Our next 1U network switch is cooled by fan modules in bays at its back, changed while it runs.
We need a hot-swap fan module that blows air out of the switch. Positions below are seen from outside, from the bay's centreline; depths count from the chassis face.

1. Volume and cost: 100,000 a year, at most 15 USD each ex works.
2. Bay: plated steel, 42.4 mm wide and 42.3 ± 0.1 mm high. Bays repeat every 51 mm; the switch is 44.45 mm high. Nothing may stand out more than 32 mm.
3. Socket: takes a card edge 13 mm wide and 1.6 mm thick, centred 11.2 mm below, with contacts on both faces. Its mouth is 86 mm deep; the edge must end at 90 ± 0.5 mm. From 11 mm left to the right wall, the lowest 5 mm of the bay is clear to 95 mm deep.
4. Guide hole: 2.6 mm, with a 0.5 mm chamfer, 16.3 mm left and 15.5 mm below, its face 86 mm deep. The guide must enter it at least 3 mm before the card meets the socket.
5. Fixing: an M3 nut, 16 mm right and 16 mm above, its near face 67 mm deep.
6. Air: remove 90 W at a 15 K rise, against 200 Pa in the switch, with air at up to 60 °C.
7. Supply: 12 V, at most 23 W. The switch sets and reads speed, and must know that a module is present.
8. No fault in one motor or in its feed may stop the air entirely.
9. Swapping: by hand, without tools or loose pieces.
10. Loads: 80 N pull and 40 N sideways where it is gripped; 35 N from the socket; 15 N across the guide.
11. Shielding: ground the front to the bay's roof and floor, with no gap over 12 mm between contacts. No hole in the outer face over 6.5 mm.
12. Life: five years' continuous running. Moulded plastics to UL 94 V-0.
13. Mass: at most 185 g.

## Design

**Air first**

At 60 °C air weighs about 1.06 kg/m³, so 90 W at 15 K needs 90 / (1.06 × 1005 × 15) = 5.6 l/s, or 0.34 m³/min. The bay takes a 40 mm fan frame and nothing larger of the standard sizes. I expect one fast stage of that size to reach about 300 Pa in cool air, and 0.82 m³/min when free. On a straight fan curve in hot air it has 300 × 0.88 × (1 − 0.34/0.82) = 155 Pa left at our flow, before any grille. That misses 200 Pa, and one motor fault would stop all the air.

So I use two stages in series, in a body 56 mm long. If both wheels turned the same way, the second would meet air already turning with it and do less work. Two like motors mounted back to back turn against each other without any change to the motor, so one bought motor serves both stages, which suits the 15 USD. The inlet wheel has five blades and runs at about 17,000 rpm. The outlet wheel has four steeper blades and runs at 0.76 of that. Each motor draws 10.2 W, 20.4 W together. Five years of continuous running at these speeds rules out sleeve bearings, so I specify ball bearings.

**A screw with no room beside the fan**

The nut lies 67 mm inside, but the bay leaves only 2.4 mm of width beside a 40 mm fan. An M3 screw can't pass there. It has to run through the fan, so the thumbscrew takes one of the four corner holes and three tie screws take the others.

The tie screws clamp spacers, shield, fan and rear bracket in a row, and the faceplate is clinched to the spacers. The alternative is a sheet box round the fan. Even at 0.5 mm, four sides 41 mm wide and 56 mm long weigh 4 × 41 × 56 × 0.5 mm³, or 36 g in steel. Dropping the tie screws saves only about 11 g, and the module would go from 167 g to 192 g. The fan housings are therefore the structure.

The thumbscrew is 73 mm long and engages the nut by 4.7 mm. A clip in a groove of its shank travels 6.1 mm inside the outlet housing before it meets a step. The tip then lies 0.85 mm inside the bracket's rear face, and nothing comes loose.

**Housings and wheels**

Both housings are PBT-GF30 V0, moulded with four slides that form the outside pockets. The bores have 0.6° of draft, from 38 mm at the mouths. The 36.8 mm wheels keep 0.4 to 0.6 mm of radial clearance. Three struts carry each motor drum, and one of them is widened for the leads. Four hooks snap the housings together until the screws hold them, and a peg allows only one position.

The wheels are moulded in the same plastic. Their blades don't overlap along the axis, so the mould opens straight. Each wheel is centred on its rotor cup, pressed on a knurled bush and balanced with putty.

**The front: vents, grip and grounding**

The faceplate is 1.2 mm HC340LA, the cold-rolled match for S355, 46 × 42 mm, from a progressive die. It is lower than the bay opening and stops on the chassis at its two sides, with 1.8 mm of overlap each. Hexagons 5 mm across flats (5.8 mm across corners) leave 778 mm² open. At 5.6 l/s the air passes at 7.2 m/s. With an assumed loss factor of 1.7 that costs 1.7 × ½ × 1.06 × 7.2² = 47 Pa. Two stages give 600 × 0.88 × (1 − 0.34/0.82) = 309 Pa. The guard at the inlet takes about 25 Pa, so 309 − 47 − 25 = 237 Pa remains for the switch.

The handle is die-cast zinc, an upright U on feet 30 mm apart. It stands 27.2 mm off the plate and leaves a finger opening of 24.2 × 21.4 mm. An 80 N pull puts 40 N on each foot. The thumbscrew is undone by then, so only three corners hold the plate, and the two on the diagonal take it all, 40 N each. The webs must carry that in bending; the stress has yet to be worked out, and needs a test. For the sideways load I estimate 180 MPa in them.

Grounding needs a spring. Fingers cut in the faceplate itself would be 1.2 mm thick, and stress at a given travel rises with thickness: eight times that of a 0.15 mm strip. So a separate channel of 0.15 mm 301 spring steel sits between spacers and fan, with three fingers above and three below. They stand 43.0 mm across when free, and the bay presses each in by about 0.36 mm. The clear gap between fingers is 10.8 mm.

**The rear: plug, guide and leads**

The bracket is 1.5 mm HC260LA, which yields at 260 MPa or more. DC01 may yield at as little as 140 MPa, and 15 N across the guide pin's tip puts about 156 MPa into its tab. Milling the bracket from solid would cost machine minutes that a 15 USD module can't carry, so it is blanked, formed in one stroke, then pierced, drilled and tapped. Its wall bolts to the fan. Its tray carries the board on two clinched standoffs, and a tab carries the guide pin. Two darts stiffen the wall's bend. Side lips butt against the wall, and the high one also against the pin tab, with 0.1 mm of play. A 25° ramp leads the tray over the lower edge of the bay's mouth.

The inlet wheel still turns when the module comes out, and 7.2 mm lie open round its hub, enough for a fingertip to reach the blades. So the piercing leaves a guard in the wall's air opening: a ring 1.5 mm wide, held by three bars and a foot on the sill. Its slots are 2.1 and 3.6 mm wide, and 3.9 mm at the leads. ISO 13857 allows 4 mm where the danger lies at least 2 mm behind, and the blades lie 2.4 mm behind the hub's face. The guard covers a quarter of the 650 mm² round the hub. Air comes to the guard at 8.6 m/s, and with an assumed loss factor of 0.65 at that speed it costs 0.65 × ½ × 1.06 × 8.6² = 25 Pa.

The pin's tip reaches 4.7 mm beyond the card edge, and its full diameter 2.2 mm beyond. Its nose, 1.4 mm at the tip, finds the chamfered hole with 1.1 mm of error. The bracket's side play in the bay is 0.7 mm. Being off centre, the pin also refuses an upside-down module.

The board is FR4 with hard gold fingers. Each motor gets its own fuse, speed line and tachometer line, and fingers looped to ground report presence; the copper and the fuses aren't drawn yet. They need the socket's pin assignment, and the current at which the switch cuts its feed, as a fuse must blow before that. The bought eight-way header carries 2 A a way; a motor draws 0.85 A. Motors, clinch parts, short screws, washers, rings and the plug are bought too.

**Assembly**

Each wheel is pressed on with its motor's shaft backed, then balanced. The motor slides into its housing in epoxy, leads first, and a circlip backs up the bond. The housings snap together, and the leads are sleeved and taped. The spacers are clinched into the faceplate and the handle is screwed on from behind, while its screws can still be reached. Shield, fan and bracket, the last with its pin and standoffs, are stacked on the spacers, and the tie screws go in at 0.2 N·m with thread-locking compound. The thumbscrew follows, and its clip goes on through a hook's window. The leads, which come through below the guard's ring, are loaded into the plug. The board slides in to meet the plug and is screwed down.

**Check against the brief**

1. Volume: the processes suit 100,000 a year. Cost: not shown; the module has to be costed against the 15 USD before release. One motor type, stamped sheet and straight-pull wheels serve it.
2. Bay: met. The stiff body is 41.8 mm high, from the standoff faces to the shield's upper flange, against 42.2 mm at least, though in the lowest bay the standoffs just touch the floor. It is 42.0 mm wide at the shield. The plate is 46 mm wide, and the handle stands 28.4 mm out from the chassis.
3. Socket: not shown yet. As drawn the edge ends at 90.15 mm, which leaves 0.35 mm for all tolerances from the plate to the edge; they have to be added up, and the contacts laid out. The ramp ends at 92.2 mm in the clear space below.
4. Guide: met; the tip enters 4.7 mm ahead, the full diameter 2.2 mm.
5. Fixing: met, with 4.7 mm of thread.
6. Air: to be tested; 237 Pa estimated against 200, with the inlet guard in place.
7. Supply: met at 20.4 W of 23 W. Speed and presence: missed until the board is laid out.
8. Single fault: missed until the fuses are chosen and laid out. The motors are separate; the flow past a stopped wheel is to be tested.
9. Swapping: met; the thumbscrew turns by its 9.2 mm knob, and its clip keeps it in the module.
10. Loads: to be tested. The faceplate's stress under the pull is still missing. Estimates are 180 MPa in it for the sideways load, against a yield of 340 MPa, and in the bracket 75 MPa for the socket and 115 MPa for the guide, pressed where its taper begins; at the tip it is more, about 115 × 9.5 / 7 = 156 MPa, against the 260 MPa at which the bracket may yield.
11. Shielding: met, with 10.8 mm gaps and 5.8 mm holes. The slits of 0.1 to 0.2 mm above and below the plate lie in front of the fingers.
12. Life: to be tested. Moulded plastics: met for housings, wheels, header and plug; the motors are ordered with V-0 insulation too.
13. Mass: met, 167 g of 185 g.

Some weak spots stay open. A hard knock on the pin can still bend its tab; 15 × 260 / 156 = 25 N at the tip may be enough. The bracket's tight bends and darts need a forming trial in HC260LA. At about 330 N a screw, the spacers press on the plastic at 330 / 9.5 = 35 MPa through the shield, and the clamp force will relax; the locked threads keep the screws in, but the shield's ground contact needs some of that force, so a test at 60 °C must show what remains. The faceplate's sides ground only by touching the chassis, and the thumbscrew pulls at one corner with about 500 N, which may bend the plate there. I have to work out that stress, and thicken the plate if it passes 340 MPa. The inlet guard's pressure loss is an estimate and has to be tested, as only 37 Pa is in hand.

I won't release the module for production until its board is laid out and these sums and tests are done.

design.py (build123d, millimetres) builds the pieces and their assembly, and ends with product, the parts list, where each made piece names the folder of its shop programs. Its other words: bodies: what moves as one, the first standing still; joins: how the copies of a body hold; joints: a tree, each at 0 in the pose drawn; flexible: thin and springy; stops: copies that meet at the end of a range; cables: drawn only; order: each copy with the way it comes from, and how far; show: about six seconds of the product at work; stands: false if it is held, hung or bolted down; mounted: what a wall, door or bench holds; set: formed after fitting; hosted: borne by the machine named in part_of; part_of: the larger machine; yearly: how many are made in a year; spec: the ratings, loads, sizes and flows of such a product; aside: pushed off its place meanwhile; tools: tool points with their payload. Part 1 of 2:

FILE: design.py
"""Hot-swap fan module for a 1U network switch. Air runs along -x, from the board to the handle."""
from math import cos, radians, sin, sqrt, tan

from build123d import *


AXIS_Z = 21.5  # the fan's axis above the floor; heights below count from the axis, x from the fan's outlet face
HALF_HIGH = 21  # faceplate's edges and tray's underside
M3, M3_CLOSE, M3_CLEAR, M25, M25_CLEAR = 3, 3.2, 3.4, 2.5, 2.7

# Fan housings: standard fan 40, holes on a 32 square
FAN, FAN_R, FAN_HOLES, FAN_HOLE_D = 40, 4, 32, 3.4
OUTLET_L, INLET_L = 33, 23
FAN_L = OUTLET_L + INLET_L
BORE_D, BARREL_D, RIB_W, DRAFT = 38, 42, 7, 0.6
SLOPE = tan(radians(DRAFT))
FLANGE, CATCH_FLANGE, NOTCH_L = 2, 4.2, 4.3
HOOK_W, HOOK_NOSE, LEDGE_T, LEDGE_TOP = 3, 1.2, 0.9, 5.5
HOOK_T, HOOK_BARB, HOOK_PLAY, CATCH_PLAY = 0.85, 0.3, 0.1, 0.2
HOOK_WAY = FAN_HOLE_D / 2 + HOOK_T + HOOK_PLAY
WALL, DRUM_D, VANES, VANE_T = 1.2, 23.4, 3, 1.4  # motor drum and fixed vanes
OUTLET_DECK, INLET_DECK, BOSS_D, BOSS_H, SEAT_L, STAY_T = 13, 5.5, 11.6, 1, 6.5, 1  # motor seats; they rock well above the running speed
KEY_AT, KEY_D, KEY_L, KEY_PLAY = (11, 18), 1.6, 1.5, 0.2  # a peg in the seam lets the stages meet one way only
VANE_OFFSET, LEAD_SLOT = 7.5, 2.6  # the lead slot opens on the underside
LEAD_Y, LEAD_WAY_W, LEAD_WAY_H, LEAD_TURN, LEAD_D = 10.5, 5, 1.9, 2.5, 0.8  # lead channel under the tape
SLEEVE_T, SLEEVE_NOTCH, SLEEVE_BEND, SLEEVE_TURN = 0.25, 4.2, 3.5, 50  # the leads' sleeve rises through a notch in the inlet's rim
SLEEVE_W, SLEEVE_H = 4 * LEAD_D + 2 * SLEEVE_T, 2 * LEAD_D + 2 * SLEEVE_T
CLIP_ROOM_D, CLIP_ROOM_L = 4.5, 14.2
CORNER, CORNER_R = FAN_HOLES / 2, FAN_HOLES / sqrt(2)
THUMB, TIES = (-CORNER, CORNER), [(CORNER, CORNER), (CORNER, -CORNER), (-CORNER, -CORNER)]  # y, z of the long screws

# Motors and impellers: two like motors stand back to back, so the stages turn against each other; the outlet runs at 0.76 of the inlet's speed
TUBE_D, DRIVER_D, DRIVER_T, STATOR_D, STATOR_TOP = 8, 18.5, 1, 17, 12
TUBE_FLAT, TUBE_PLAY, TUBE_END, LEAD_IN = 0.5, 0.1, 1.5, 0.3  # the tube slips into its seat and is bonded there
CIRCLIP_T, CIRCLIP_GROOVE, CIRCLIP_B, CIRCLIP_GAP, CIRCLIP_LUG, CIRCLIP_WIDE, CIRCLIP_HOLE = 0.8, 7.6, 1.5, 1.8, 3.2, 2.4, 1.2  # DIN 471 8 x 0.8
CUP_D, CUP_FOOT, CUP_TOP, BUSH_D, SHAFT_D, AIR_GAP = 21, 2.5, 14.5, 7.3, 2, 0.3
TEETH, TOOTH_H, BITE = 12, 0.2, 0.15  # the bush's knurl: its core slips into the hub, and each tooth cuts BITE deep
PRESS, GRIP_L = 0.06, 2.8
HUB_D, HUB_DRAFT, HUB_SKIRT, HUB_HOLE_D, HUB_HOLE_R = 23.2, 1, 0.2, 1.5, 6.4
PUTTY_T, PUTTY_H, PUTTY_ARC = 0.8, 1.2, 12  # a typical dab; the balancing machine gives each rotor's place and size
TIP_D, BLADE_ROOT, BLADE_TIP, BLADE_LOW = 36.8, 8, 19, 0.8
BLADE_SWEEP, BLADE_T = 1.5, (2.8, 1.3)  # thickness along the axis at root and tip
SHUT_OFF = 4  # degrees: the lean of the mould's steps round each blade, which the pads under the blades follow
INLET_BLADES = dict(count=5, hand=1, high=12.5, chords=(7, 17.5), camber=1.1)
OUTLET_BLADES = dict(count=4, hand=-1, high=14, chords=(7, 17), camber=-1.4)  # steeper, as it turns more slowly

# Faceplate, spacers and handle
PLATE_W, PLATE_T, PLATE_R = 46, 1.2, 0.8
VENT_AF, VENT_WEB, VENT_RINGS = 5, 1.2, 3  # 40% of the plate is open, 48% of the fan's face
VENT_FIELD, CLINCH_LAND, FOOT_LAND = 42.4, 5, 3.5  # the honeycomb's width, and radii of whole sheet round spacers and feet
SPACER_L, SPACER_BORE, CLINCH_D, CLINCH_AF, CLINCH_FACE = 10, 3.6, 5.41, 6.4, 0.1
HANDLE_OUT, HANDLE_PITCH, HANDLE_BAR, HANDLE_R, HANDLE_EDGE, FOOT_D = 27.2, 30, 5.8, 8, 1.2, 6.5
GROOVE_W, GROOVE_H, GROOVE_FROM, GROOVE_LEAN, HANDLE_DRAFT = 2.4, 1.8, 10.5, 0.15, 2
HANDLE_THREAD, HANDLE_DRILL = 6.5, 8

# EMI shield; its fingers stand free, and the bay presses each in by 0.3 to 0.5
SHIELD_T, SHIELD_R, SHIELD_W, SHIELD_H, SHIELD_L = 0.15, 0.8, 42, 41.4, 8.7
SHIELD_LEAD = 15  # degrees: the web is flush with the fan's sides, and the flanges widen from it to lead into the bay
SHIELD_BORE = 37.5  # air opening
WINDOW_W, WINDOW_FROM, WINDOW_TO, FINGER_W, FINGER_PITCH, FINGERS = 5.2, 1.25, 8, 3.2, 14, 3
FINGER_FLAT, FINGER_RISE, FINGER_FALL, FINGER_ANGLE, CREST_R, FINGER_TIP_R = 1.4, 1.85, 1.3, 20, 2, 1.2
PLATE_X = -SHIELD_T - SPACER_L  # the faceplate's front

# Thumbscrew (M3, into the switch) and tie screws, which are longer than stock; both have rolled threads
KNOB_D, KNOB_L, KNOB_GAP, KNURLS, KNURL_H = 9.2, 5.8, 1, 30, 0.25
NECK_D, NECK_L, CROWN_D, CROWN_L = 8.2, 1.2, 7, 0.8  # the knob's plain collar, and its raised crown
THUMB_L, TIE_L, TIE_HEAD_D, TIE_HEAD_H, THREAD_L, PITCH = 73, 69, 5.4, 2.1, 8, 0.5
SHANK_D = M3 - 0.65 * PITCH
CLIP_GROOVE, CLIP_D, CLIP_T = 2.3, 4, 0.4  # crescent retaining ring for a shaft of 3
CLIP_WAY = 0.4  # with the knob seated, the clip stands so far into the hook's window, clear of the hook's tip
CLIP_X = OUTLET_L - CATCH_FLANGE - NOTCH_L + CLIP_WAY - KNOB_GAP
CROSS_L, CROSS_W, CROSS_H = 3, 0.8, 1.4  # the cross recesses taper, and are drawn with straight sides
BODY_D, POINT_L = 2.86, THREAD_L + 2 * PITCH  # the shanks are full-bodied, and centre what they pass through
THUMB_X = PLATE_X - CLINCH_FACE - KNOB_GAP  # the knob's underside
GROOVE_Z = THUMB_X - CLIP_X

# Rear bracket; its x counts from the fan's inlet face
SHEET, BEND_R = 1.5, 0.8
BRACKET_W, BRACKET_TOP, OPENING_D, OPENING_TOP, SILL = 41, 20.4, 37.6, 17.4, 15.8
GUARD_R, GUARD_FOOT = 13.7, 12  # the finger guard's ring, inside, and the width of its foot on the sill
DART_R, DART_LEG = 2.5, 3  # two darts stiffen the wall's bend
GAP_FLOOR, RELIEF, BUTT = 3.7, 1.6, 0.1  # the lead gaps beside the sill stay above the bend; the lips butt on wall and pin tab, and brace them
LIP_END, LOW_LIP, HIGH_LIP = 15.6, 4.5, 10.5
TAB_X, TAB_W, TAB_H = 20.4, 9, 8.8
RAMP_X, RAMP_L, RAMP_ANGLE, TONGUE_TAPER = 23.2, 3.4, 25, 2
PIN_Y, PIN_H, PIN_D, PIN_L, PIN_NOSE, PIN_TIP = 16.3, 5.5, 2.4, 9.5, 2.5, 1.4
TAIL_D, TAIL_HOLE, RIVET_D, RIVET_H, PIN_COLLAR_D = 2.2, 2.3, 3.3, 0.8, 3.4  # the pin's collar lies flush in a countersink
STANDOFF_X, STANDOFF_PITCH, STANDOFF_L = 12.2, 26, 9
BEND_OUT = BEND_R + SHEET

# Connector board; its origin lies between its screws
BOARD_W, BOARD_T, BOARD_BACK, BOARD_FRONT, BOARD_R = 37.4, 1.6, -5.5, 7.6, 0.8
EDGE_W, EDGE_X = 13, 13
WAYS, WAY_PITCH, HEADER_X, HEADER_HOLE = 8, 1.25, 1.4, 0.6
HEADER_W, HEADER_L, HEADER_H, HEADER_BACK = 11.65, 5.4, 3.4, 0.9  # Hirose DF13
PLUG_L, PLUG_W, PLUG_H, PLUG_OUT = 4, 10.5, 2.7, 1
BOARD_X, BOARD_Z = FAN_L + STANDOFF_X, STANDOFF_L - HALF_HIGH

# Labels and tape: length, width, corner radius
FILM = 0.1
SERIAL_LABEL, RATING_LABEL, BOARD_LABEL, TAPE = (30, 13, 1.5), (26, 12, 0.6), (4.4, 15, 0.3), (22.5, 18, 0.3)
SERIAL_X, RATING_X, BOARD_LABEL_X, BOARD_LABEL_Y, TAPE_Y = 15.7, 26, 5.3, -11, 7

UP = (Align.CENTER, Align.CENTER, Align.MIN)
DOWN = (Align.CENTER, Align.CENTER, Align.MAX)
OUTWARD = (Align.MIN, Align.CENTER, Align.MIN)
FROM_EDGE = (Align.CENTER, Align.MIN)


def corners():
    return GridLocations(FAN_HOLES, FAN_HOLES, 2, 2)


def diagonals():
    """The corner holes, each with its x pointing outward."""
    return PolarLocations(CORNER_R, 4, 45)


def tube(d):
    """The section of a motor's bearing tube, whose flat keeps it from turning."""
    with BuildSketch() as section:
        Circle(d / 2)
        with Locations((0, TUBE_FLAT - d / 2)):
            Rectangle(d, d, align=FROM_EDGE, mode=Mode.INTERSECT)
    return section.sketch


def housing(length, seam_flange, deck, side, lead_way):
    """One stage's frame, from the seam (z = 0) to its mouth. side: where the leads leave, along x; lead_way: their channel's length."""
    with BuildPart() as frame:
        with BuildSketch():
            RectangleRounded(FAN, FAN, FAN_R)
        extrude(amount=length)
        with BuildSketch(Plane.XY.offset(seam_flange)):  # pockets between barrel and corner ribs
            Rectangle(FAN + 2, FAN + 2)
            Circle(BARREL_D / 2, mode=Mode.SUBTRACT)
            with PolarLocations(0, 2, 45, 180):
                Rectangle(2 * FAN, RIB_W, mode=Mode.SUBTRACT)
        extrude(amount=length - seam_flange - FLANGE, mode=Mode.SUBTRACT)
        Cone(BORE_D / 2 - length * SLOPE, BORE_D / 2, length, align=UP, mode=Mode.SUBTRACT)
        for width, count in ((VANE_T, VANES), (LEAD_SLOT + 2 * WALL, 1)):  # the wide vane carries the leads
            reach = sqrt((BORE_D / 2 + 0.1) ** 2 - (VANE_OFFSET - width / 2) ** 2)
            with BuildSketch(), PolarLocations(0, count), Locations((side * VANE_OFFSET, -reach)):
                Rectangle(width, reach, align=FROM_EDGE)
            extrude(amount=deck, taper=DRAFT)
        with BuildSketch():  # motor drum
            Circle(DRUM_D / 2)
        extrude(amount=deck, taper=DRAFT)
        with BuildSketch():  # its hollow, and the lead slot
            Circle(DRUM_D / 2 - WALL)
            with Locations((side * VANE_OFFSET, -FAN / 2 - 1)):
                Rectangle(LEAD_SLOT, FAN / 2, align=FROM_EDGE)
        extrude(amount=deck - WALL, taper=DRAFT, mode=Mode.SUBTRACT)
        with Locations((0, 0, deck + BOSS_H)):
            Cylinder(BOSS_D / 2, SEAT_L, align=DOWN)
        with BuildSketch(Plane.XY.offset(deck - WALL)), PolarLocations(0, 3, 90 * side, 270):  # stays from boss to drum
            Rectangle((DRUM_D - WALL) / 2, STAY_T, align=(Align.MIN, Align.CENTER))
        extrude(amount=BOSS_H + 2 * WALL - SEAT_L, taper=DRAFT)
        extrude(Rot(0, 0, 90 - 90 * side) * tube(TUBE_D + TUBE_PLAY), deck + BOSS_H, mode=Mode.SUBTRACT)  # the flat turns the motor's leads to their hole
        chamfer(frame.edges(Select.LAST).group_by(Axis.Z)[-1], LEAD_IN)
        with Locations((side * VANE_OFFSET, 0)):
            Hole(LEAD_SLOT / 2)
        with Locations((side * LEAD_Y, -FAN / 2)):
            Box(LEAD_WAY_W, 2 * LEAD_WAY_H, lead_way, align=UP, mode=Mode.SUBTRACT)
    return frame.part


def make_outlet_housing():
    with BuildPart() as outlet:
        add(housing(OUTLET_L, CATCH_FLANGE, OUTLET_DECK, -1, LEAD_TURN))
        with Locations(*[(-y, z) for y, z in TIES]):  # narrowest where the spacers bear
            Cone(FAN_HOLE_D / 2 + OUTLET_L * SLOPE, FAN_HOLE_D / 2, OUTLET_L, align=UP, mode=Mode.SUBTRACT)
        with Locations((0, 0, CATCH_FLANGE)), diagonals():  # windows in which the hooks catch
            Box(RIB_W, RIB_W + 2, NOTCH_L, align=OUTWARD, mode=Mode.SUBTRACT)
        with diagonals():  # ways for the hooks, and the ledges behind which they snap
            Box(HOOK_WAY + LEDGE_T, HOOK_W, LEDGE_TOP, align=OUTWARD)
            Box(HOOK_WAY, HOOK_W + 0.6, LEDGE_TOP, align=OUTWARD, mode=Mode.SUBTRACT)
        with Locations((-THUMB[0], THUMB[1], CLIP_ROOM_L)):  # the thumbscrew's hole; its clip's room opens toward the seam
            Cone(M3_CLOSE / 2, M3_CLOSE / 2 + (OUTLET_L - CLIP_ROOM_L) * SLOPE, OUTLET_L - CLIP_ROOM_L, align=UP, mode=Mode.SUBTRACT)
            Cone(CLIP_ROOM_D / 2 + CLIP_ROOM_L * SLOPE, CLIP_ROOM_D / 2, CLIP_ROOM_L, align=DOWN, mode=Mode.SUBTRACT)
        with Locations((-KEY_AT[0], KEY_AT[1])):
            Cylinder((KEY_D + KEY_PLAY) / 2, KEY_L + KEY_PLAY, align=UP, mode=Mode.SUBTRACT)
    return outlet.part


def make_inlet_housing():
    inner, catch = FAN_HOLE_D / 2, -LEDGE_TOP - CATCH_PLAY
    outer, tip = inner + HOOK_T, catch - HOOK_NOSE
    with BuildPart() as hook:  # holds the stages together until the tie screws do
        with BuildSketch(Plane.XZ):
            Polygon((inner, 0), (inner - tip * SLOPE, tip), (outer, tip), (HOOK_WAY + HOOK_BARB, catch - 0.3),
                    (HOOK_WAY + HOOK_BARB, catch), (outer, catch), (outer, 0), align=None)
        extrude(amount=HOOK_W / 2, both=True)
    with BuildPart() as inlet:
        add(housing(INLET_L, FLANGE, INLET_DECK, 1, INLET_L))
        with corners():
            Cone(FAN_HOLE_D / 2, FAN_HOLE_D / 2 + INLET_L * SLOPE, INLET_L, align=UP, mode=Mode.SUBTRACT)
        with Locations((LEAD_Y, -FAN / 2, INLET_L)):
            Box(LEAD_WAY_W, FAN / 2, SLEEVE_NOTCH, align=(Align.CENTER, Align.MIN, Align.MAX), mode=Mode.SUBTRACT)
        with diagonals():
            add(hook.part)
        with Locations(KEY_AT):
            Cylinder(KEY_D / 2, KEY_L, align=DOWN)
    return inlet.part


def make_stator():
    """The motor's fixed part: bearing tube with two ball bearings, driver board and four wound poles."""
    with BuildPart() as stator:
        Cylinder(STATOR_D / 2, STATOR_TOP, align=UP)
        with PolarLocations(STATOR_D / 2, 4):
            Box(4, 1.2, STATOR_TOP, align=UP, mode=Mode.SUBTRACT)
        Cylinder(DRIVER_D / 2, DRIVER_T, align=UP)
        extrude(tube(TUBE_D), -SEAT_L - TUBE_END)
        with BuildSketch(Plane.XY.offset(-SEAT_L)):  # the circlip's groove
            Circle(TUBE_D)
            Circle(CIRCLIP_GROOVE / 2, mode=Mode.SUBTRACT)
        extrude(amount=-CIRCLIP_T - 0.1, mode=Mode.SUBTRACT)
        Hole(SHAFT_D / 2 + 0.02)
    return stator.part


def make_rotor():
    """The motor's turning part: cup with ring magnet, shaft, and a knurled brass bush that holds and drives the impeller."""
    with BuildPart() as rotor:
        with Locations((0, 0, CUP_FOOT)):
            Cylinder(CUP_D / 2, CUP_TOP - CUP_FOOT, align=UP)
        chamfer(rotor.edges().sort_by(Axis.Z)[-1], 0.5)
        Cylinder(STATOR_D / 2 + AIR_GAP, STATOR_TOP + AIR_GAP, align=UP, mode=Mode.SUBTRACT)
        with BuildSketch(Plane.XY.offset(CUP_TOP)):
            core = Circle(BUSH_D / 2 + BITE - TOOTH_H)
            with PolarLocations(core.radius, TEETH):
                RegularPolygon(TOOTH_H, 3)
        extrude(amount=WALL)
        with Locations((0, 0, CUP_TOP + WALL)):
            Cylinder(BUSH_D / 2 - 1.2, 0.4, align=DOWN, mode=Mode.SUBTRACT)
            Cylinder(SHAFT_D / 2, CUP_TOP + WALL + SEAT_L - 1, align=DOWN)
    return rotor.part


def blade(hand, high, chords, camber, floor=None, **_):
    """A twisted, cambered blade along x. With floor: all that lies between its middle surface and that height."""
    low = BLADE_LOW
    with BuildPart() as vane:
        for x, chord, sweep, thick in zip((BLADE_ROOT, BLADE_TIP), chords, (0, BLADE_SWEEP), BLADE_T):
            foot, head = sweep - hand * chord / 2, sweep + hand * chord / 2
            with BuildSketch(Plane.YZ.offset(x)):
                with BuildLine():
                    faces = [Bezier((foot, low + 0.35 * d), (sweep, (low + high) / 2 + 2 * camber + 0.65 * d), (head, high + 0.35 * d))
                             for d in ((thick, -thick) if floor is None else (0,))]
                    if floor is None:
                        Line(faces[0] @ 0, faces[1] @ 0)
                        Line(faces[0] @ 1, faces[1] @ 1)
                    else:
                        lean = hand * tan(radians(SHUT_OFF))
                        Polyline((foot, low), (foot - lean * (low - floor), floor), (head + lean * (high - floor), floor), (head, high))
                make_face()
        loft(ruled=True)
    return vane.part


def impeller(blades):
    """Its origin is the motor's."""
    foot, top, seat = -HUB_SKIRT, CUP_TOP + WALL, (CUP_D - PRESS) / 2
    lean = (top - foot) * tan(radians(HUB_DRAFT))
    with BuildPart() as pad:  # under a blade the hub's draft runs the other way
        add(blade(**blades, floor=foot - 1))
        with Locations((0, 0, foot)):
            Cone(HUB_D / 2 + lean + 0.05, HUB_D / 2 + 2 * lean + 0.05, top - foot, align=UP, mode=Mode.INTERSECT)
    with BuildPart() as wheel:
        with Locations((0, 0, foot)):
            Cone(HUB_D / 2 + lean, HUB_D / 2, top - foot, align=UP)
        fillet(wheel.edges().sort_by(Axis.Z)[-1], 0.6)
        with PolarLocations(0, blades["count"]):
            add([blade(**blades), pad.part])
        Cylinder(TIP_D / 2, 3 * top, mode=Mode.INTERSECT)
        with Locations((0, 0, CUP_TOP)):
            Cylinder(seat, GRIP_L, align=DOWN, mode=Mode.SUBTRACT)  # centres it on the cup
        with Locations((0, 0, CUP_TOP - GRIP_L)):
            Cone(seat + lean + 0.05, seat + 0.05, top - foot, align=DOWN, mode=Mode.SUBTRACT)
        Hole(BUSH_D / 2)
        with PolarLocations(HUB_HOLE_R, blades["count"]):  # one for each blade: pins of the press tell the two impellers apart by them
            Hole(HUB_HOLE_D / 2)
    return wheel.part


def make_inlet_impeller():
    return impeller(INLET_BLADES)


def make_outlet_impeller():
    return impeller(OUTLET_BLADES)


def make_putty():
    """It lies in the corner between the hub's skirt and the cup's rim."""
    skirt = (CUP_D - PRESS) / 2 + 0.05 + (CUP_TOP - GRIP_L - CUP_FOOT) * tan(radians(HUB_DRAFT))
    with BuildPart() as dab:
        with BuildSketch(Plane.XZ), Locations((skirt, CUP_FOOT)):
            Rectangle(PUTTY_T, PUTTY_H, align=Align.MAX)
        revolve(axis=Axis.Z, revolution_arc=PUTTY_ARC)
    return dab.part


def vents():
    """The honeycomb. It is cut back round the spacers and the handle's feet, and a bridge of whole sheet carries each foot."""
    pitch, steps = VENT_AF + VENT_WEB, range(-VENT_RINGS - 1, VENT_RINGS + 1)
    cells = [((i + j % 2 / 2) * pitch, j * pitch * sqrt(3) / 2) for i in steps for j in steps[1:]]
    with BuildSketch() as honeycomb:
        with Locations(*[(x, y) for x, y in cells if abs(x) < PLATE_W / 2 and (abs(y) < HANDLE_PITCH / 2 or pitch < abs(x) < 2 * pitch)]):
            RegularPolygon(VENT_AF / 2, 6, major_radius=False, rotation=30)
        Rectangle(VENT_FIELD, 2 * HALF_HIGH, mode=Mode.INTERSECT)
        with corners():
            Circle(CLINCH_LAND, mode=Mode.SUBTRACT)
        with GridLocations(0, HANDLE_PITCH, 1, 2):
            Circle(FOOT_LAND, mode=Mode.SUBTRACT)
    return honeycomb.sketch


def make_faceplate():
    with BuildPart() as plate:
        with BuildSketch():
            RectangleRounded(PLATE_W, 2 * HALF_HIGH, PLATE_R)
            with corners():
                Circle(CLINCH_D / 2, mode=Mode.SUBTRACT)
            with GridLocations(0, HANDLE_PITCH, 1, 2):
                Circle(M3_CLEAR / 2, mode=Mode.SUBTRACT)
            add(vents(), mode=Mode.SUBTRACT)
        extrude(amount=PLATE_T)
    return plate.part

def make_handle():
    """The feet stand on y = 0, the grip toward +y; the die parts on z = 0."""
    def bow(width, start):
        with BuildSketch() as band:
            for grow, mode in ((width, Mode.ADD), (-width, Mode.SUBTRACT)):
                RectangleRounded(HANDLE_PITCH + grow, 2 * HANDLE_OUT - HANDLE_BAR + grow, HANDLE_R - (HANDLE_BAR - grow) / 2, mode=mode)
            split(bisect_by=Plane.XZ.offset(-start), keep=Keep.BOTTOM)
        return band.sketch

    with BuildPart() as handle:
        loft([bow(HANDLE_BAR, 0), Pos(0, 0, HANDLE_BAR / 2) * bow(HANDLE_BAR * (1 - tan(radians(HANDLE_DRAFT))), 0)], ruled=True)
        fillet([e for e in handle.edges().group_by(Axis.Z)[-1] if e.center().Y > 1], HANDLE_EDGE)
        loft([Pos(0, 0, HANDLE_BAR / 2 - depth) * bow(GROOVE_W - 2 * lean, GROOVE_FROM + lean) for depth, lean in ((0, 0), (GROOVE_H, GROOVE_LEAN))],
             ruled=True, mode=Mode.SUBTRACT)
        mirror(about=Plane.XY)
        with Locations(Plane.ZX), GridLocations(0, HANDLE_PITCH, 1, 2):
            Cone(FOOT_D / 2, HANDLE_BAR / 2 - 0.15, GROOVE_FROM - 0.5, align=UP)
            Cylinder(M3 / 2, HANDLE_THREAD, align=UP, mode=Mode.SUBTRACT)
            Cylinder((M3 - PITCH) / 2, HANDLE_DRILL, align=UP, mode=Mode.SUBTRACT)
    return handle.part


def folded(edge, thickness, radius, angle, span, leg):
    """A flange: its bend over span (from, to) along edge's x, and beyond it the flat solid leg. edge's y points off the sheet."""
    hinge = Axis((0, 0, thickness + radius if angle > 0 else -radius), (1 if angle > 0 else -1, 0, 0))
    with BuildPart() as flange:
        with BuildSketch(Plane.XZ), Locations((span[0], 0)):
            Rectangle(span[1] - span[0], thickness, align=Align.MIN)
        revolve(axis=hinge, revolution_arc=abs(angle))
        add(leg.rotate(hinge, abs(angle)))
    return edge * flange.part


def tab(a, b, length, radius, thickness):
    """A flat leg from a to b along x, with its far corners rounded."""
    with BuildPart() as leg:
        with BuildSketch() as outline:
            with Locations((a, 0)):
                Rectangle(b - a, length, align=Align.MIN)
            if radius:
                fillet(outline.vertices().group_by(Axis.Y)[-1], radius)
        extrude(amount=thickness)
    return leg.part


def shield_side():
    """A flange of the shield with its windows, flat; y counts from the end of its bend."""
    start, flare = SHIELD_R + SHIELD_T, (SHIELD_W - FAN) / 2
    with BuildPart() as side:
        add(tab(-SHIELD_W / 2, SHIELD_W / 2, SHIELD_L - start, 0.5, SHIELD_T))
        with BuildSketch():
            Polygon((FAN / 2, 0), (SHIELD_W / 2, 0), (SHIELD_W / 2, flare / tan(radians(SHIELD_LEAD))), align=None)
            mirror(about=Plane.YZ)
        extrude(amount=SHIELD_T, both=True, mode=Mode.SUBTRACT)
        with BuildSketch(), Locations((0, WINDOW_FROM - start)), GridLocations(FINGER_PITCH, 0, FINGERS, 1):
            RectangleRounded(WINDOW_W, WINDOW_TO - WINDOW_FROM, 0.4, align=FROM_EDGE)
            Rectangle(FINGER_W, FINGER_FLAT, align=FROM_EDGE, mode=Mode.SUBTRACT)
        extrude(amount=SHIELD_T, mode=Mode.SUBTRACT)
    return side.part


def make_shield():
    """The web lies on z = 0, against the fan; the flanges rise toward the faceplate."""
    half, span = FINGER_W / 2, (-FINGER_W / 2, FINGER_W / 2)
    with BuildPart() as rise:
        add(tab(-half, half, FINGER_RISE, 0, SHIELD_T))
        add(folded(Pos(0, FINGER_RISE), SHIELD_T, CREST_R, 2 * FINGER_ANGLE, span, tab(-half, half, FINGER_FALL, FINGER_TIP_R, SHIELD_T)))
    with BuildPart() as side:
        add(shield_side())
        with Locations((0, WINDOW_FROM + FINGER_FLAT - SHIELD_R - SHIELD_T)), GridLocations(FINGER_PITCH, 0, FINGERS, 1):
            add(folded(Pos(), SHIELD_T, SHIELD_R, -FINGER_ANGLE, span, rise.part))
    web = SHIELD_H / 2 - SHIELD_R - SHIELD_T
    with BuildPart() as shield:
        Box(FAN, 2 * web, SHIELD_T, align=UP)
        Hole(SHIELD_BORE / 2)
        with corners():  # close on the screws, which centre the fingers
            Hole(M3_CLOSE / 2)
        with PolarLocations(0, 2):
            add(folded(Pos(0, web), SHIELD_T, SHIELD_R, 90, (-FAN / 2, FAN / 2), side.part))
    return shield.part


def guard():
    """The bars that stay in the wall's air opening and keep fingertips off the blades. Its origin is the fan's axis."""
    with BuildSketch() as bars:
        Circle(GUARD_R + SHEET)
        Rectangle(FAN, SHEET)
        Rectangle(SHEET, FAN / 2, align=FROM_EDGE)
        Rectangle(GUARD_FOOT, FAN / 2, align=(Align.CENTER, Align.MAX))
        Circle(GUARD_R, mode=Mode.SUBTRACT)
    return bars.sketch


def bracket_flanges():
    """Each flange of the tray: the edge it rises from, its angle, the span of its bend and its flat leg."""
    half, axis = BRACKET_W / 2, HALF_HIGH - BEND_OUT
    corner, tongue = BEND_OUT + RELIEF / 2, half - TAB_W - RELIEF
    with BuildPart() as wall:
        add(tab(-half, half, axis + BRACKET_TOP, FAN_R, SHEET))
        with BuildSketch() as opening:
            with Locations((0, axis)):
                Circle(OPENING_D / 2)
            with Locations((0, axis - SILL)):
                Rectangle(2 * LEAD_Y, SILL, align=FROM_EDGE)
                Rectangle(FAN, SILL + OPENING_TOP, align=FROM_EDGE, mode=Mode.INTERSECT)
            with Locations((0, GAP_FLOOR - BEND_OUT)), GridLocations(2 * LEAD_Y, 0, 2, 1):
                RectangleRounded(LEAD_WAY_W, axis, 0.8, align=FROM_EDGE)
            fillet([v for v in opening.vertices() if v.Y > axis - SILL + 0.1], 1.2)
            fillet([v for v in opening.vertices() if abs(v.Y - axis + SILL) < 0.1], 0.6)
            add(Pos(0, axis) * guard(), mode=Mode.SUBTRACT)
        extrude(amount=SHEET, mode=Mode.SUBTRACT)
        with Locations(*[(y, axis + z) for y, z in TIES]):  # tapped
            Hole(M3 / 2)
        with Locations((THUMB[0], axis + THUMB[1])):
            Hole(M3_CLEAR / 2)
    with BuildPart() as pin_tab:
        add(tab(-half, TAB_W - half, TAB_H - BEND_OUT, 1, SHEET))
        with Locations(Plane.XY.reverse()), Locations((-PIN_Y, BEND_OUT - PIN_H)):
            CounterSinkHole(TAIL_HOLE / 2, PIN_COLLAR_D / 2, counter_sink_angle=90)
    return {
        "ramp": (Location((RAMP_X, 0, 0), -90), RAMP_ANGLE, (-tongue, half - TONGUE_TAPER), tab(-tongue, half - TONGUE_TAPER, RAMP_L, 2, SHEET)),
        "pin tab": (Location((TAB_X - BEND_OUT, 0, 0), -90), 90, (corner - half, TAB_W - half), pin_tab.part),
        "wall": (Location((BEND_OUT, 0, 0), 90), 90, (corner - half, half - corner), wall.part),
        "low lip": (Location((0, BEND_OUT - half, 0), 180), 90, (-LIP_END, -corner), tab(-LIP_END, -SHEET - BUTT, LOW_LIP - BEND_OUT, 1.2, SHEET)),
        "high lip": (Location((0, half - BEND_OUT, 0), 0), 90, (corner, TAB_X - corner),
                     tab(SHEET + BUTT, TAB_X - SHEET - BUTT, HIGH_LIP - BEND_OUT, 2, SHEET)),
    }


def tray():
    """The bracket's flat floor, between its bends."""
    half = BRACKET_W / 2
    lip, tongue, tab_root, notch = half - BEND_OUT, half - TAB_W - RELIEF, TAB_X - BEND_OUT, LIP_END + RELIEF
    with BuildPart() as floor:
        with BuildSketch():
            Polygon((BEND_OUT, -lip), (notch, -lip), (notch, -half), (tab_root, -half), (RAMP_X, TONGUE_TAPER - half), (RAMP_X, tongue),
                    (tab_root, tongue), (tab_root, lip), (BEND_OUT, lip), align=None)
            with Locations((BEND_OUT, -lip), (BEND_OUT, lip), (tab_root, lip)):  # corner reliefs
                Circle(RELIEF / 2, mode=Mode.SUBTRACT)
            with Locations(Location((LIP_END + RELIEF / 2, -lip), 90), Location((tab_root, tongue + RELIEF / 2))):  # bend reliefs
                SlotOverall(2 * RELIEF, RELIEF, mode=Mode.SUBTRACT)
            with Locations((STANDOFF_X, 0)), GridLocations(0, STANDOFF_PITCH, 1, 2):
                Circle(CLINCH_D / 2, mode=Mode.SUBTRACT)
        extrude(amount=SHEET)
    return floor.part


def darts(radius):
    """The noses that press the darts, at 45 degrees across the wall's bend."""
    middle = DART_LEG / 2 - DART_R / sqrt(2)
    with BuildPart() as noses:
        with Locations(*[Location((middle, y, middle), (0, -45, 0)) for y in (-LEAD_Y, LEAD_Y)]):
            Cylinder(radius, 4 * DART_LEG)
    return noses.part


def make_bracket():
    inside = Box(FAN, FAN, GAP_FLOOR - SHEET / 2, align=OUTWARD)
    with BuildPart() as bracket:
        add(tray())
        for edge, angle, span, leg in bracket_flanges().values():
            add(folded(edge, SHEET, BEND_R, angle, span, leg))
        add(darts(DART_R + SHEET) & Pos(SHEET / 2, 0, SHEET / 2) * inside)
        add(darts(DART_R), mode=Mode.SUBTRACT)
    return bracket.part


def make_guide_pin(riveted=True):
    """Its collar's face lies on z = 0. Before riveting, the head's metal is a longer tail."""
    with BuildPart() as pin:
        Cylinder(PIN_D / 2, PIN_L - PIN_NOSE, align=UP)
        with Locations((0, 0, PIN_L - PIN_NOSE)):
            Cone(PIN_D / 2, PIN_TIP / 2, PIN_NOSE, align=UP)
        fillet(pin.edges().sort_by(Axis.Z)[-1], 0.4)
        Cone(TAIL_D / 2, PIN_COLLAR_D / 2, (PIN_COLLAR_D - TAIL_D) / 2, align=DOWN)
        Cylinder(TAIL_D / 2, SHEET + (0 if riveted else RIVET_H * (RIVET_D / TAIL_D) ** 2), align=DOWN)
        if riveted:
            with Locations((0, 0, -SHEET)):
                Cylinder(RIVET_D / 2, RIVET_H, align=DOWN)
    return pin.part


def knurl():
    """Corners of the knob's straight knurl."""
    return [((KNOB_D / 2 - k % 2 * KNURL_H) * cos(a), (KNOB_D / 2 - k % 2 * KNURL_H) * sin(a))
            for k in range(2 * KNURLS) for a in [radians(180 * k / KNURLS)]]


def cross(length, width):
    """Corners of a driver's cross."""
    arm = [(width / 2, -width / 2), (length / 2, -width / 2), (length / 2, width / 2)]
    return [(x * c - y * s, x * s + y * c) for c, s in ((1, 0), (0, 1), (-1, 0), (0, -1)) for x, y in arm]


def rolled_shank(length):
    """A plain shank from z = 0 down, with M3 rolled on its end."""
    with BuildPart() as shank:
        Cylinder(BODY_D / 2, length - POINT_L, align=DOWN)
        Cylinder(SHANK_D / 2, length, align=DOWN)
        with Locations((0, 0, -length)):
            Cylinder(M3 / 2, THREAD_L, align=UP)
        chamfer(shank.edges().sort_by(Axis.Z)[0], 0.3)
    return shank.part


def make_thumbscrew():
    with BuildPart() as screw:
        Cylinder(NECK_D / 2, NECK_L, align=UP)
        with BuildSketch(Plane.XY.offset(NECK_L)):
            Polygon(*knurl(), align=None)
        extrude(amount=KNOB_L - NECK_L - CROWN_L)
        with Locations((0, 0, KNOB_L)):
            Cone(CROWN_D / 2, CROWN_D / 2 - CROWN_L, CROWN_L, align=DOWN)
        with BuildSketch(Plane.XY.offset(KNOB_L)):
            Polygon(*cross(CROSS_L, CROSS_W), align=None)
        extrude(amount=-CROSS_H, mode=Mode.SUBTRACT)
        add(rolled_shank(THUMB_L))
        with Locations((0, 0, GROOVE_Z)):
            Cylinder(M3 / 2, CLIP_T + 0.05, align=DOWN, mode=Mode.SUBTRACT)
            Cylinder(CLIP_GROOVE / 2, CLIP_T + 0.05, align=DOWN)
    return screw.part


def pan_head(d, height):
    with BuildPart() as head:
        Cylinder(d / 2, height, align=UP)
        fillet(head.edges().sort_by(Axis.Z)[-1], height / 2)
        with BuildSketch(Plane.XY.offset(height)):
            Polygon(*cross(CROSS_L, CROSS_W), align=None)
        extrude(amount=-CROSS_H, mode=Mode.SUBTRACT)
    return head.part


def make_tie_screw():
    with BuildPart() as screw:
        add(pan_head(TIE_HEAD_D, TIE_HEAD_H))
        add(rolled_shank(TIE_L))
    return screw.part


def make_board():
    with BuildPart() as board:
        with BuildSketch() as outline:
            with Locations((BOARD_BACK, 0)):
                Rectangle(BOARD_FRONT - BOARD_BACK, BOARD_W, align=(Align.MIN, Align.CENTER))
            Rectangle(EDGE_X, EDGE_W, align=(Align.MIN, Align.CENTER))
            fillet(outline.vertices(), BOARD_R)
            with GridLocations(0, STANDOFF_PITCH, 1, 2):
                Circle(M25_CLEAR / 2, mode=Mode.SUBTRACT)
            with Locations((HEADER_X, 0)), GridLocations(0, WAY_PITCH, 1, WAYS):
                Circle(HEADER_HOLE / 2, mode=Mode.SUBTRACT)
        extrude(amount=BOARD_T)
    return board.part


def make_header():
    """Right-angle header, 1.25 pitch. It hangs under z = 0 and opens toward -x."""
    with BuildPart() as header:
        with Locations((HEADER_BACK, 0)):
            Box(HEADER_L, HEADER_W, HEADER_H, align=(Align.MAX, Align.CENTER, Align.MAX))
        with Locations((HEADER_BACK - HEADER_L, 0, -HEADER_H / 2)):
            Box(2 * (PLUG_L - PLUG_OUT), PLUG_W, PLUG_H, mode=Mode.SUBTRACT)
        with GridLocations(0, WAY_PITCH, 1, WAYS):
            Cylinder(HEADER_HOLE / 2 - 0.05, BOARD_T + 0.6, align=UP)
    return header.part


def make_plug():
    with BuildPart() as plug:
        Box(PLUG_L, PLUG_W + PRESS, PLUG_H, align=(Align.MIN, Align.CENTER, Align.CENTER))
    return plug.part


def sleeve_path():
    """From the lead channel up over the bracket's gap, then toward the plug. x counts from the fan's inlet face, y from the channel's middle, z from the axis."""
    low, high, start = (SLEEVE_H - FAN) / 2, GAP_FLOOR + 0.1 + SLEEVE_H / 2 - HALF_HIGH, 0.2 - SLEEVE_NOTCH
    with BuildLine() as path:
        rise = TangentArc((start, 0, low), (start / 2, 0, (low + high) / 2), tangent=(1, 0, 0))
        TangentArc(rise @ 1, (0, 0, high), tangent=rise % 1)
        run = Line((0, 0, high), (SHEET + 0.5, 0, high))
        turn = radians(SLEEVE_TURN)
        TangentArc(run @ 1, run @ 1 + SLEEVE_BEND * Vector(sin(turn), cos(turn) - 1), tangent=run % 1)
    return path.wire()


def make_sleeve():
    """Shrunk flat on the eight leads."""
    path = sleeve_path()
    with BuildPart() as sleeve:
        with BuildSketch(Plane(path @ 0, (0, 1, 0), (1, 0, 0))):
            RectangleRounded(SLEEVE_W, SLEEVE_H, LEAD_D / 2 + SLEEVE_T)
            offset(amount=-SLEEVE_T, mode=Mode.SUBTRACT)
        sweep(path=path)
    return sleeve.part


def make_film(length, width, radius):
    with BuildPart() as film:
        with BuildSketch():
            RectangleRounded(length, width, radius)
        extrude(amount=FILM)
    return film.part


def make_standoff(length, bore):
    """Self-clinching; z = 0 is the sheet's far face."""
    with BuildPart() as standoff:
        with BuildSketch():  # the head lies flush in the sheet; only its face is drawn, proud of it
            RegularPolygon(CLINCH_AF / 2, 6, major_radius=False, rotation=30)
        extrude(amount=-CLINCH_FACE)
        Cylinder(CLINCH_D / 2, length, align=UP)
        chamfer(standoff.edges().sort_by(Axis.Z)[-1], 0.2)
        Hole(bore / 2)
    return standoff.part


def make_screw(d, length):
    """Pan head, cross recess, ISO 7045."""
    with BuildPart() as screw:
        add(pan_head(*{M3: (5.6, 2.4), M25: (5, 2.1)}[d]))
        Cylinder(d / 2, length, align=DOWN)
        chamfer(screw.edges().sort_by(Axis.Z)[0], 0.12 * d)
    return screw.part


def make_washer(bore, outside, thickness, gap=0):
    """With a gap: a lock washer pressed flat, or a retaining clip."""
    with BuildPart() as washer:
        Cylinder(outside / 2, thickness, align=UP)
        Hole(bore / 2)
        if gap:
            Box(outside, gap, thickness, align=OUTWARD, mode=Mode.SUBTRACT)
    return washer.part


def make_circlip():
    """Shaft circlip DIN 471, as it sits in its groove."""
    inner, across = CIRCLIP_GROOVE / 2, (CIRCLIP_GAP + CIRCLIP_WIDE) / 2
    with BuildPart() as ring:
        with BuildSketch() as flat:
            with Locations((0, 0.2 * CIRCLIP_B)):
                Circle(inner + 0.8 * CIRCLIP_B)
            with Locations((-across, -0.6 * inner), (across, -0.6 * inner)):
                Rectangle(CIRCLIP_WIDE, inner + CIRCLIP_LUG, align=(Align.CENTER, Align.MAX))
            Circle(inner + CIRCLIP_LUG, mode=Mode.INTERSECT)
            Circle(inner, mode=Mode.SUBTRACT)
            Rectangle(CIRCLIP_GAP, inner + 2 * CIRCLIP_LUG, align=(Align.CENTER, Align.MAX), mode=Mode.SUBTRACT)
            fillet(flat.vertices(), 0.15 * CIRCLIP_B)
            down = sqrt((inner + CIRCLIP_LUG - CIRCLIP_HOLE) ** 2 - across ** 2)
            with Locations((-across, -down), (across, -down)):  # for the pliers
                Circle(CIRCLIP_HOLE / 2, mode=Mode.SUBTRACT)
        extrude(amount=CIRCLIP_T)
    return ring.part


def at(x, y=0, z=0):
    return Vector(x, y, AXIS_Z + z)


def inward(x, y=0, z=0):
    """A place whose z points into the switch."""
    return Location(Plane(at(x, y, z), (0, 1, 0), (1, 0, 0)))


def outward(x, y=0, z=0):
    """A place whose z points to the handle."""
    return Location(Plane(at(x, y, z), (0, -1, 0), (-1, 0, 0)))


FEET, POSTS = (HANDLE_PITCH / 2, -HANDLE_PITCH / 2), (-STANDOFF_PITCH / 2, STANDOFF_PITCH / 2)
INLET_MOTOR_X, OUTLET_MOTOR_X = OUTLET_L + INLET_DECK + BOSS_H, OUTLET_L - OUTLET_DECK - BOSS_H
MOTORS = [inward(INLET_MOTOR_X), outward(OUTLET_MOTOR_X) * Rot(0, 0, 180)]  # the leads of both leave toward +y
BOARD_TOP, PLUG_X, PLUG_Z = BOARD_Z + BOARD_T, BOARD_X + HEADER_X + HEADER_BACK - HEADER_L - PLUG_OUT, BOARD_Z - HEADER_H / 2
LOCK_M3, LOCK_M25, FLAT_M25 = (3.1, 5.6, 1), (2.6, 5.1, 0.6), (2.7, 6, 0.5)

if __name__ == "__main__":
    stator, rotor, circlip = make_stator(), make_rotor(), make_circlip()
    spacer, standoff = make_standoff(SPACER_L, SPACER_BORE), make_standoff(STANDOFF_L, M25)
    tie_screw, handle_screw, board_screw = make_tie_screw(), make_screw(M3, 8), make_screw(M25, 6)
    handle_lock, board_lock, washer = make_washer(*LOCK_M3, 0.2), make_washer(*LOCK_M25, 0.2), make_washer(*FLAT_M25)

    assembly = Compound(children=[
        outward(OUTLET_L) * make_outlet_housing(),  # Outlet housing-1
        inward(OUTLET_L) * make_inlet_housing(),  # Inlet housing-1
        *[place * stator for place in MOTORS],  # Motor stator
        *[place * rotor for place in MOTORS],  # Motor rotor
        *[place * Pos(0, 0, -SEAT_L - CIRCLIP_T) * circlip for place in MOTORS],  # Motor circlip
        MOTORS[0] * make_inlet_impeller(),  # Inlet impeller-1
        MOTORS[1] * make_outlet_impeller(),  # Outlet impeller-1
        *[place * make_putty() for place in MOTORS],  # Balance putty
        inward(PLATE_X) * make_faceplate(),  # Faceplate-1
        *[inward(PLATE_X, *spot) * spacer for spot in (THUMB, *TIES)],  # Spacer
        Location(Plane(at(PLATE_X), (0, 0, 1), (0, -1, 0))) * make_handle(),  # Handle-1
        *[inward(PLATE_X + PLATE_T, 0, z) * handle_lock for z in FEET],  # Handle lock washer
        *[inward(PLATE_X + PLATE_T + LOCK_M3[2], 0, z) * handle_screw for z in FEET],  # Handle screw
        outward(0) * make_shield(),  # EMI spring shield-1
        outward(THUMB_X, *THUMB) * make_thumbscrew(),  # Thumbscrew-1
        inward(CLIP_X, *THUMB) * Rot(0, 0, -45) * make_washer(CLIP_GROOVE, CLIP_D, CLIP_T, 2),  # Retaining clip-1
        *[outward(PLATE_X - CLINCH_FACE, *spot) * tie_screw for spot in TIES],  # Tie screw
        Location(at(FAN_L, 0, -HALF_HIGH)) * make_bracket(),  # Rear bracket-1
        inward(FAN_L + TAB_X, PIN_Y, PIN_H - HALF_HIGH) * make_guide_pin(),  # Guide pin-1
        *[Location(at(BOARD_X, y, -HALF_HIGH)) * standoff for y in POSTS],  # Standoff
        Location(at(BOARD_X, 0, BOARD_Z)) * make_board(),  # Connector board-1
        Location(at(BOARD_X + HEADER_X, 0, BOARD_Z)) * make_header(),  # Header-1
        Location(at(PLUG_X, 0, PLUG_Z)) * make_plug(),  # Lead plug-1
        Location(at(FAN_L, LEAD_Y)) * make_sleeve(),  # Lead sleeve-1
        *[Location(at(BOARD_X, y, BOARD_TOP)) * washer for y in POSTS],  # Board washer
        *[Location(at(BOARD_X, y, BOARD_TOP + FLAT_M25[2])) * board_lock for y in POSTS],  # Board lock washer
        *[Location(at(BOARD_X, y, BOARD_TOP + FLAT_M25[2] + LOCK_M25[2])) * board_screw for y in POSTS],  # Board screw
        Location(at(SERIAL_X, -FAN / 2), (90, 0, 0)) * make_film(*SERIAL_LABEL),  # Serial label-1
        Location(at(RATING_X, 0, FAN / 2)) * make_film(*RATING_LABEL),  # Rating label-1
        Location(at(BOARD_X + BOARD_LABEL_X, BOARD_LABEL_Y, BOARD_TOP)) * make_film(*BOARD_LABEL),  # Board label-1
        Location(at(OUTLET_L + INLET_L / 2, TAPE_Y, -FAN / 2 - FILM)) * make_film(*TAPE),  # Lead tape-1
    ])

def lead(motor_x, side, k, pin):
    """Lead k of a motor (12 V, tachometer, PWM, ground): through the drum, down the wide vane, under the tape and through the sleeve to its way of the plug."""
    across, layer = (k % 2 - 0.5) * LEAD_D, (k // 2 - 0.5) * LEAD_D
    slot_x, slot_y = OUTLET_L + side * LEAD_D + layer, VANE_OFFSET + across
    lane, z = side * LEAD_D + across, (LEAD_WAY_H - FAN) / 2 + layer
    path, sleeve = sleeve_path(), []
    for point, heading in [(path @ (step / 5), path % (step / 5)) for step in range(6)]:
        left = Vector(0, 0, 1).cross(heading).normalized()
        sleeve.append((Vector(FAN_L, LEAD_Y) + point + lane * left + layer * heading.cross(left), heading))
    return {"d": LEAD_D, "finish": "black rubber", "through": [["frame", at(*spot), heading] for spot, heading in (
        *[((motor_x - side * depth, slot_y, side * layer), (-side, 0, 0)) for depth in (0, BOSS_H + WALL)],
        ((slot_x, slot_y, -4), (0, 0, -1)), ((slot_x, slot_y, -17.5), (0, 0, -1)), ((slot_x, 9, z), (0, 1, 0)),
        ((OUTLET_L + 4, LEAD_Y + lane, z), (1, 0, 0)), *sleeve, ((PLUG_X, (pin - (WAYS + 1) / 2) * WAY_PITCH, PLUG_Z), (1, 0, 0)))]}


def put(*copies, way, travel):
    return [{"put": [copy], "from": way, "travel": travel} for copy in copies]


def stage(name, number, way):
    """One stage of the fan, built from its mouth's side."""
    back = [-v for v in way]
    return [
        {"group": f"{name} wheel", "steps": [
            {"put": [f"Motor stator-{number}", f"Motor rotor-{number}"], "from": way, "travel": 10},
            *put(f"{name} impeller-1", way=way, travel=25),  # the shaft is backed through the open tube, so the bearings take no force
            # The wheel is spun on the balancing machine and trimmed to G6.3 in two planes: putty goes into the skirt and, as needed, the hub's holes
            *put(f"Balance putty-{number}", way=back, travel=12)]},
        {"group": f"{name} stage", "steps": [
            *put(f"{name} housing-1", way=back, travel=10),
            *put(f"@{name} wheel", way=way, travel=30),  # leads first, their contacts still loose; the tube slides by hand into its epoxy
            *put(f"Motor circlip-{number}", way=back, travel=15)]}]


def copies(name, count):
    return [f"{name}-{k + 1}" for k in range(count)]


def thread(male, d, pitch, start, end):
    return [{"male": male, "d": d, "pitch": pitch, "from": start, "to": end}]


REAR, FRONT, ABOVE, BELOW = [1, 0, 0], [-1, 0, 0], [0, 0, 1], [0, 0, -1]
# The stages work in series: the same 29 CFM pass both, and their pressures add. The impellers' output is named with the motors
MOTOR = "outer-rotor motor with PWM driver, tachometer and V0 insulation, 3.5 mNm at 17000 rpm, one stage of fan 40 x 56 12 V 10.2 W 29 CFM 300 Pa"
FAN_PLASTIC = {"material": "PBT-GF30 V0", "finish": "black plastic"}
TURNS_OUT, TURNS_IN = 360 * (CLIP_X - OUTLET_L + CLIP_ROOM_L) / PITCH, 360 * KNOB_GAP / PITCH

product = {
    "name": "Hot-swap fan module",
    "yearly": 100000,
    "part_of": "1U network switch",
    "stands": False,
    "mounted": ["Faceplate-1", "Rear bracket-1"],
    "pieces": {
        "Outlet housing": {"folder": "outlet_housing", **FAN_PLASTIC},
        "Inlet housing": {"folder": "inlet_housing", **FAN_PLASTIC},
        "Inlet impeller": {"folder": "inlet_impeller", **FAN_PLASTIC},
        "Outlet impeller": {"folder": "outlet_impeller", **FAN_PLASTIC},
        "Faceplate": {"folder": "faceplate", "material": "structural steel S355", "finish": "zinc steel"},
        "Handle": {"folder": "handle", "material": "zinc", "finish": "black paint"},
        "EMI spring shield": {"folder": "shield", "material": "stainless spring steel 301", "finish": "stainless steel", "flexible": True},
        "Thumbscrew": {"folder": "thumbscrew", "material": "bolt steel 23MnB4", "finish": "zinc steel",
                       "threads": thread(True, M3, PITCH, [0, 0, THREAD_L - THUMB_L], [0, 0, -THUMB_L])},
        "Tie screw": {"folder": "tie_screw", "material": "cold-heading steel C10C", "finish": "zinc steel",
                      "threads": thread(True, M3, PITCH, [0, 0, THREAD_L - TIE_L], [0, 0, -TIE_L])},
        "Rear bracket": {"folder": "bracket", "material": "steel HC260LA", "finish": "zinc steel",
                         "threads": [t for y, z in TIES for t in thread(False, M3, PITCH, [0, y, HALF_HIGH + z], [SHEET, y, HALF_HIGH + z])]},
        "Guide pin": {"folder": "guide_pin", "material": "cold-heading steel C10C", "finish": "zinc steel", "set": True},
        "Connector board": {"folder": "board", "material": "FR4", "finish": "green plastic"},
        "Serial label": {"folder": "serial_label", "material": "PET", "finish": "white plastic"},
        "Rating label": {"folder": "rating_label", "material": "PET", "finish": "white plastic"},
        "Board label": {"folder": "board_label", "material": "PET", "finish": "white plastic"},
        "Lead tape": {"folder": "lead_tape", "material": "PET", "finish": "black plastic"},
        "Motor stator": {"bought": MOTOR, "material": "copper on silicon steel", "finish": "copper", "grams": 16},
        "Motor rotor": {"bought": MOTOR, "material": "steel and brass", "finish": "brass", "grams": 11},
        "Motor circlip": {"bought": "shaft circlip DIN 471 8 x 0.8, groove 7.6 x 0.9", "material": "spring steel", "finish": "blackened spring steel",
                          "grams": 0.235, "flexible": True},
        "Spacer": {"bought": "self-clinching spacer, bore 3.6, barrel 5.4 x 10, steel", "material": "zinc steel", "finish": "zinc steel", "grams": 1.1},
        "Standoff": {"bought": "self-clinching standoff M2.5 x 9, barrel 5.4, through thread, steel", "material": "zinc steel", "finish": "zinc steel",
                     "grams": 1.3, "threads": thread(False, M25, 0.45, [0, 0, STANDOFF_L], [0, 0, 0])},
        "Handle screw": {"bought": "ISO7045 M3x8"},
        "Board screw": {"bought": "ISO7045 M2.5x6"},
        "Board washer": {"bought": "ISO7089 M2.5"},
        "Handle lock washer": {"bought": "spring lock washer M3, DIN 7980, square section, 3.1 x 5.6 x 1", "material": "zinc steel", "finish": "zinc steel", "grams": 0.1},
        "Board lock washer": {"bought": "spring lock washer M2.5, DIN 127 B, 2.6 x 5.1 x 0.6", "material": "zinc steel", "finish": "zinc steel", "grams": 0.06},
        "Retaining clip": {"bought": "crescent retaining clip, groove 2.3, 4 x 0.4", "material": "spring steel", "finish": "blackened steel", "grams": 0.02, "flexible": True},
        "Header": {"bought": "8-way right-angle header DF13-8P-1.25DS, 1.25 pitch, 2 A a way on AWG 28, V0", "material": "nylon", "finish": "#e8e0c8 plastic", "grams": 0.3},
        "Lead plug": {"bought": "8-way crimp plug DF13-8S-1.25C, 1.25 pitch, V0, on the motors' leads", "material": "nylon", "finish": "#e8e0c8 plastic", "grams": 0.2},
        "Lead sleeve": {"bought": "heat-shrink sleeve 4.8 to 2.4, flame-retardant polyolefin, 10 long", "material": "polyolefin", "finish": "black rubber",
                        "grams": 0.03, "flexible": True},
        "Balance putty": {"bought": "epoxy balancing putty, 2 to 25 mg", "material": "epoxy resin", "finish": "grey plastic", "grams": 0.004},
    },
    "bodies": {
        "frame": ["Outlet housing-1"],
        "inlet rotor": ["Motor rotor-1", "Inlet impeller-1", "Balance putty-1"],
        "outlet rotor": ["Motor rotor-2", "Outlet impeller-1", "Balance putty-2"],
        "thumbscrew": ["Thumbscrew-1", "Retaining clip-1"],
    },
    "joins": [
        ["Inlet housing-1", "Outlet housing-1", "snap"],
        ["Motor stator-1", "Inlet housing-1", "glue"], ["Motor stator-2", "Outlet housing-1", "glue"],  # heat-resistant epoxy; flat and circlip back it up
        ["Inlet impeller-1", "Motor rotor-1", "press"], ["Outlet impeller-1", "Motor rotor-2", "press"],
        ["Balance putty-1", "Inlet impeller-1", "glue"], ["Balance putty-2", "Outlet impeller-1", "glue"],
        # Spacers and standoffs are clinched: the sheet flows into a groove under the head and locks them both ways
        *[[copy, "Faceplate-1", "press"] for copy in copies("Spacer", 4)],
        *[[copy, "Rear bracket-1", "press"] for copy in copies("Standoff", 2)],
        ["Guide pin-1", "Rear bracket-1", "stake"],
        *[[copy, "Rear bracket-1", "glue"] for copy in copies("Tie screw", 3)],  # thread-locking compound in the tapped holes
        ["Header-1", "Connector board-1", "solder"],
        ["Lead plug-1", "Header-1", "press"],  # held by its contacts and two friction ribs
        ["Serial label-1", "Outlet housing-1", "glue"], ["Rating label-1", "Outlet housing-1", "glue"], ["Rating label-1", "Inlet housing-1", "glue"],
        ["Board label-1", "Connector board-1", "glue"], ["Lead tape-1", "Inlet housing-1", "glue"],
    ],
    "joints": [
        {"name": "inlet fan", "type": "hinge", "on": "frame", "moves": "inlet rotor", "at": at(INLET_MOTOR_X), "axis": REAR},
        {"name": "outlet fan", "type": "hinge", "on": "frame", "moves": "outlet rotor", "at": at(OUTLET_MOTOR_X), "axis": REAR},
        {"name": "thumbscrew", "type": "screw", "on": "frame", "moves": "thumbscrew", "at": at(THUMB_X, *THUMB), "axis": REAR, "pitch": PITCH,
         "range": [-TURNS_OUT, TURNS_IN], "hosted": True},  # once out of the switch's nut it slides without turning
    ],
    "stops": [
        {"joint": "thumbscrew", "at": TURNS_IN, "between": ["Thumbscrew-1", "Spacer-1"]},
        {"joint": "thumbscrew", "at": -TURNS_OUT, "between": ["Retaining clip-1", "Outlet housing-1"]},
    ],
    "cables": [lead(*motor, k, pin) for motor, pins in (((INLET_MOTOR_X, 1), (1, 3, 4, 8)), ((OUTLET_MOTOR_X, -1), (2, 6, 5, 7))) for k, pin in enumerate(pins)],
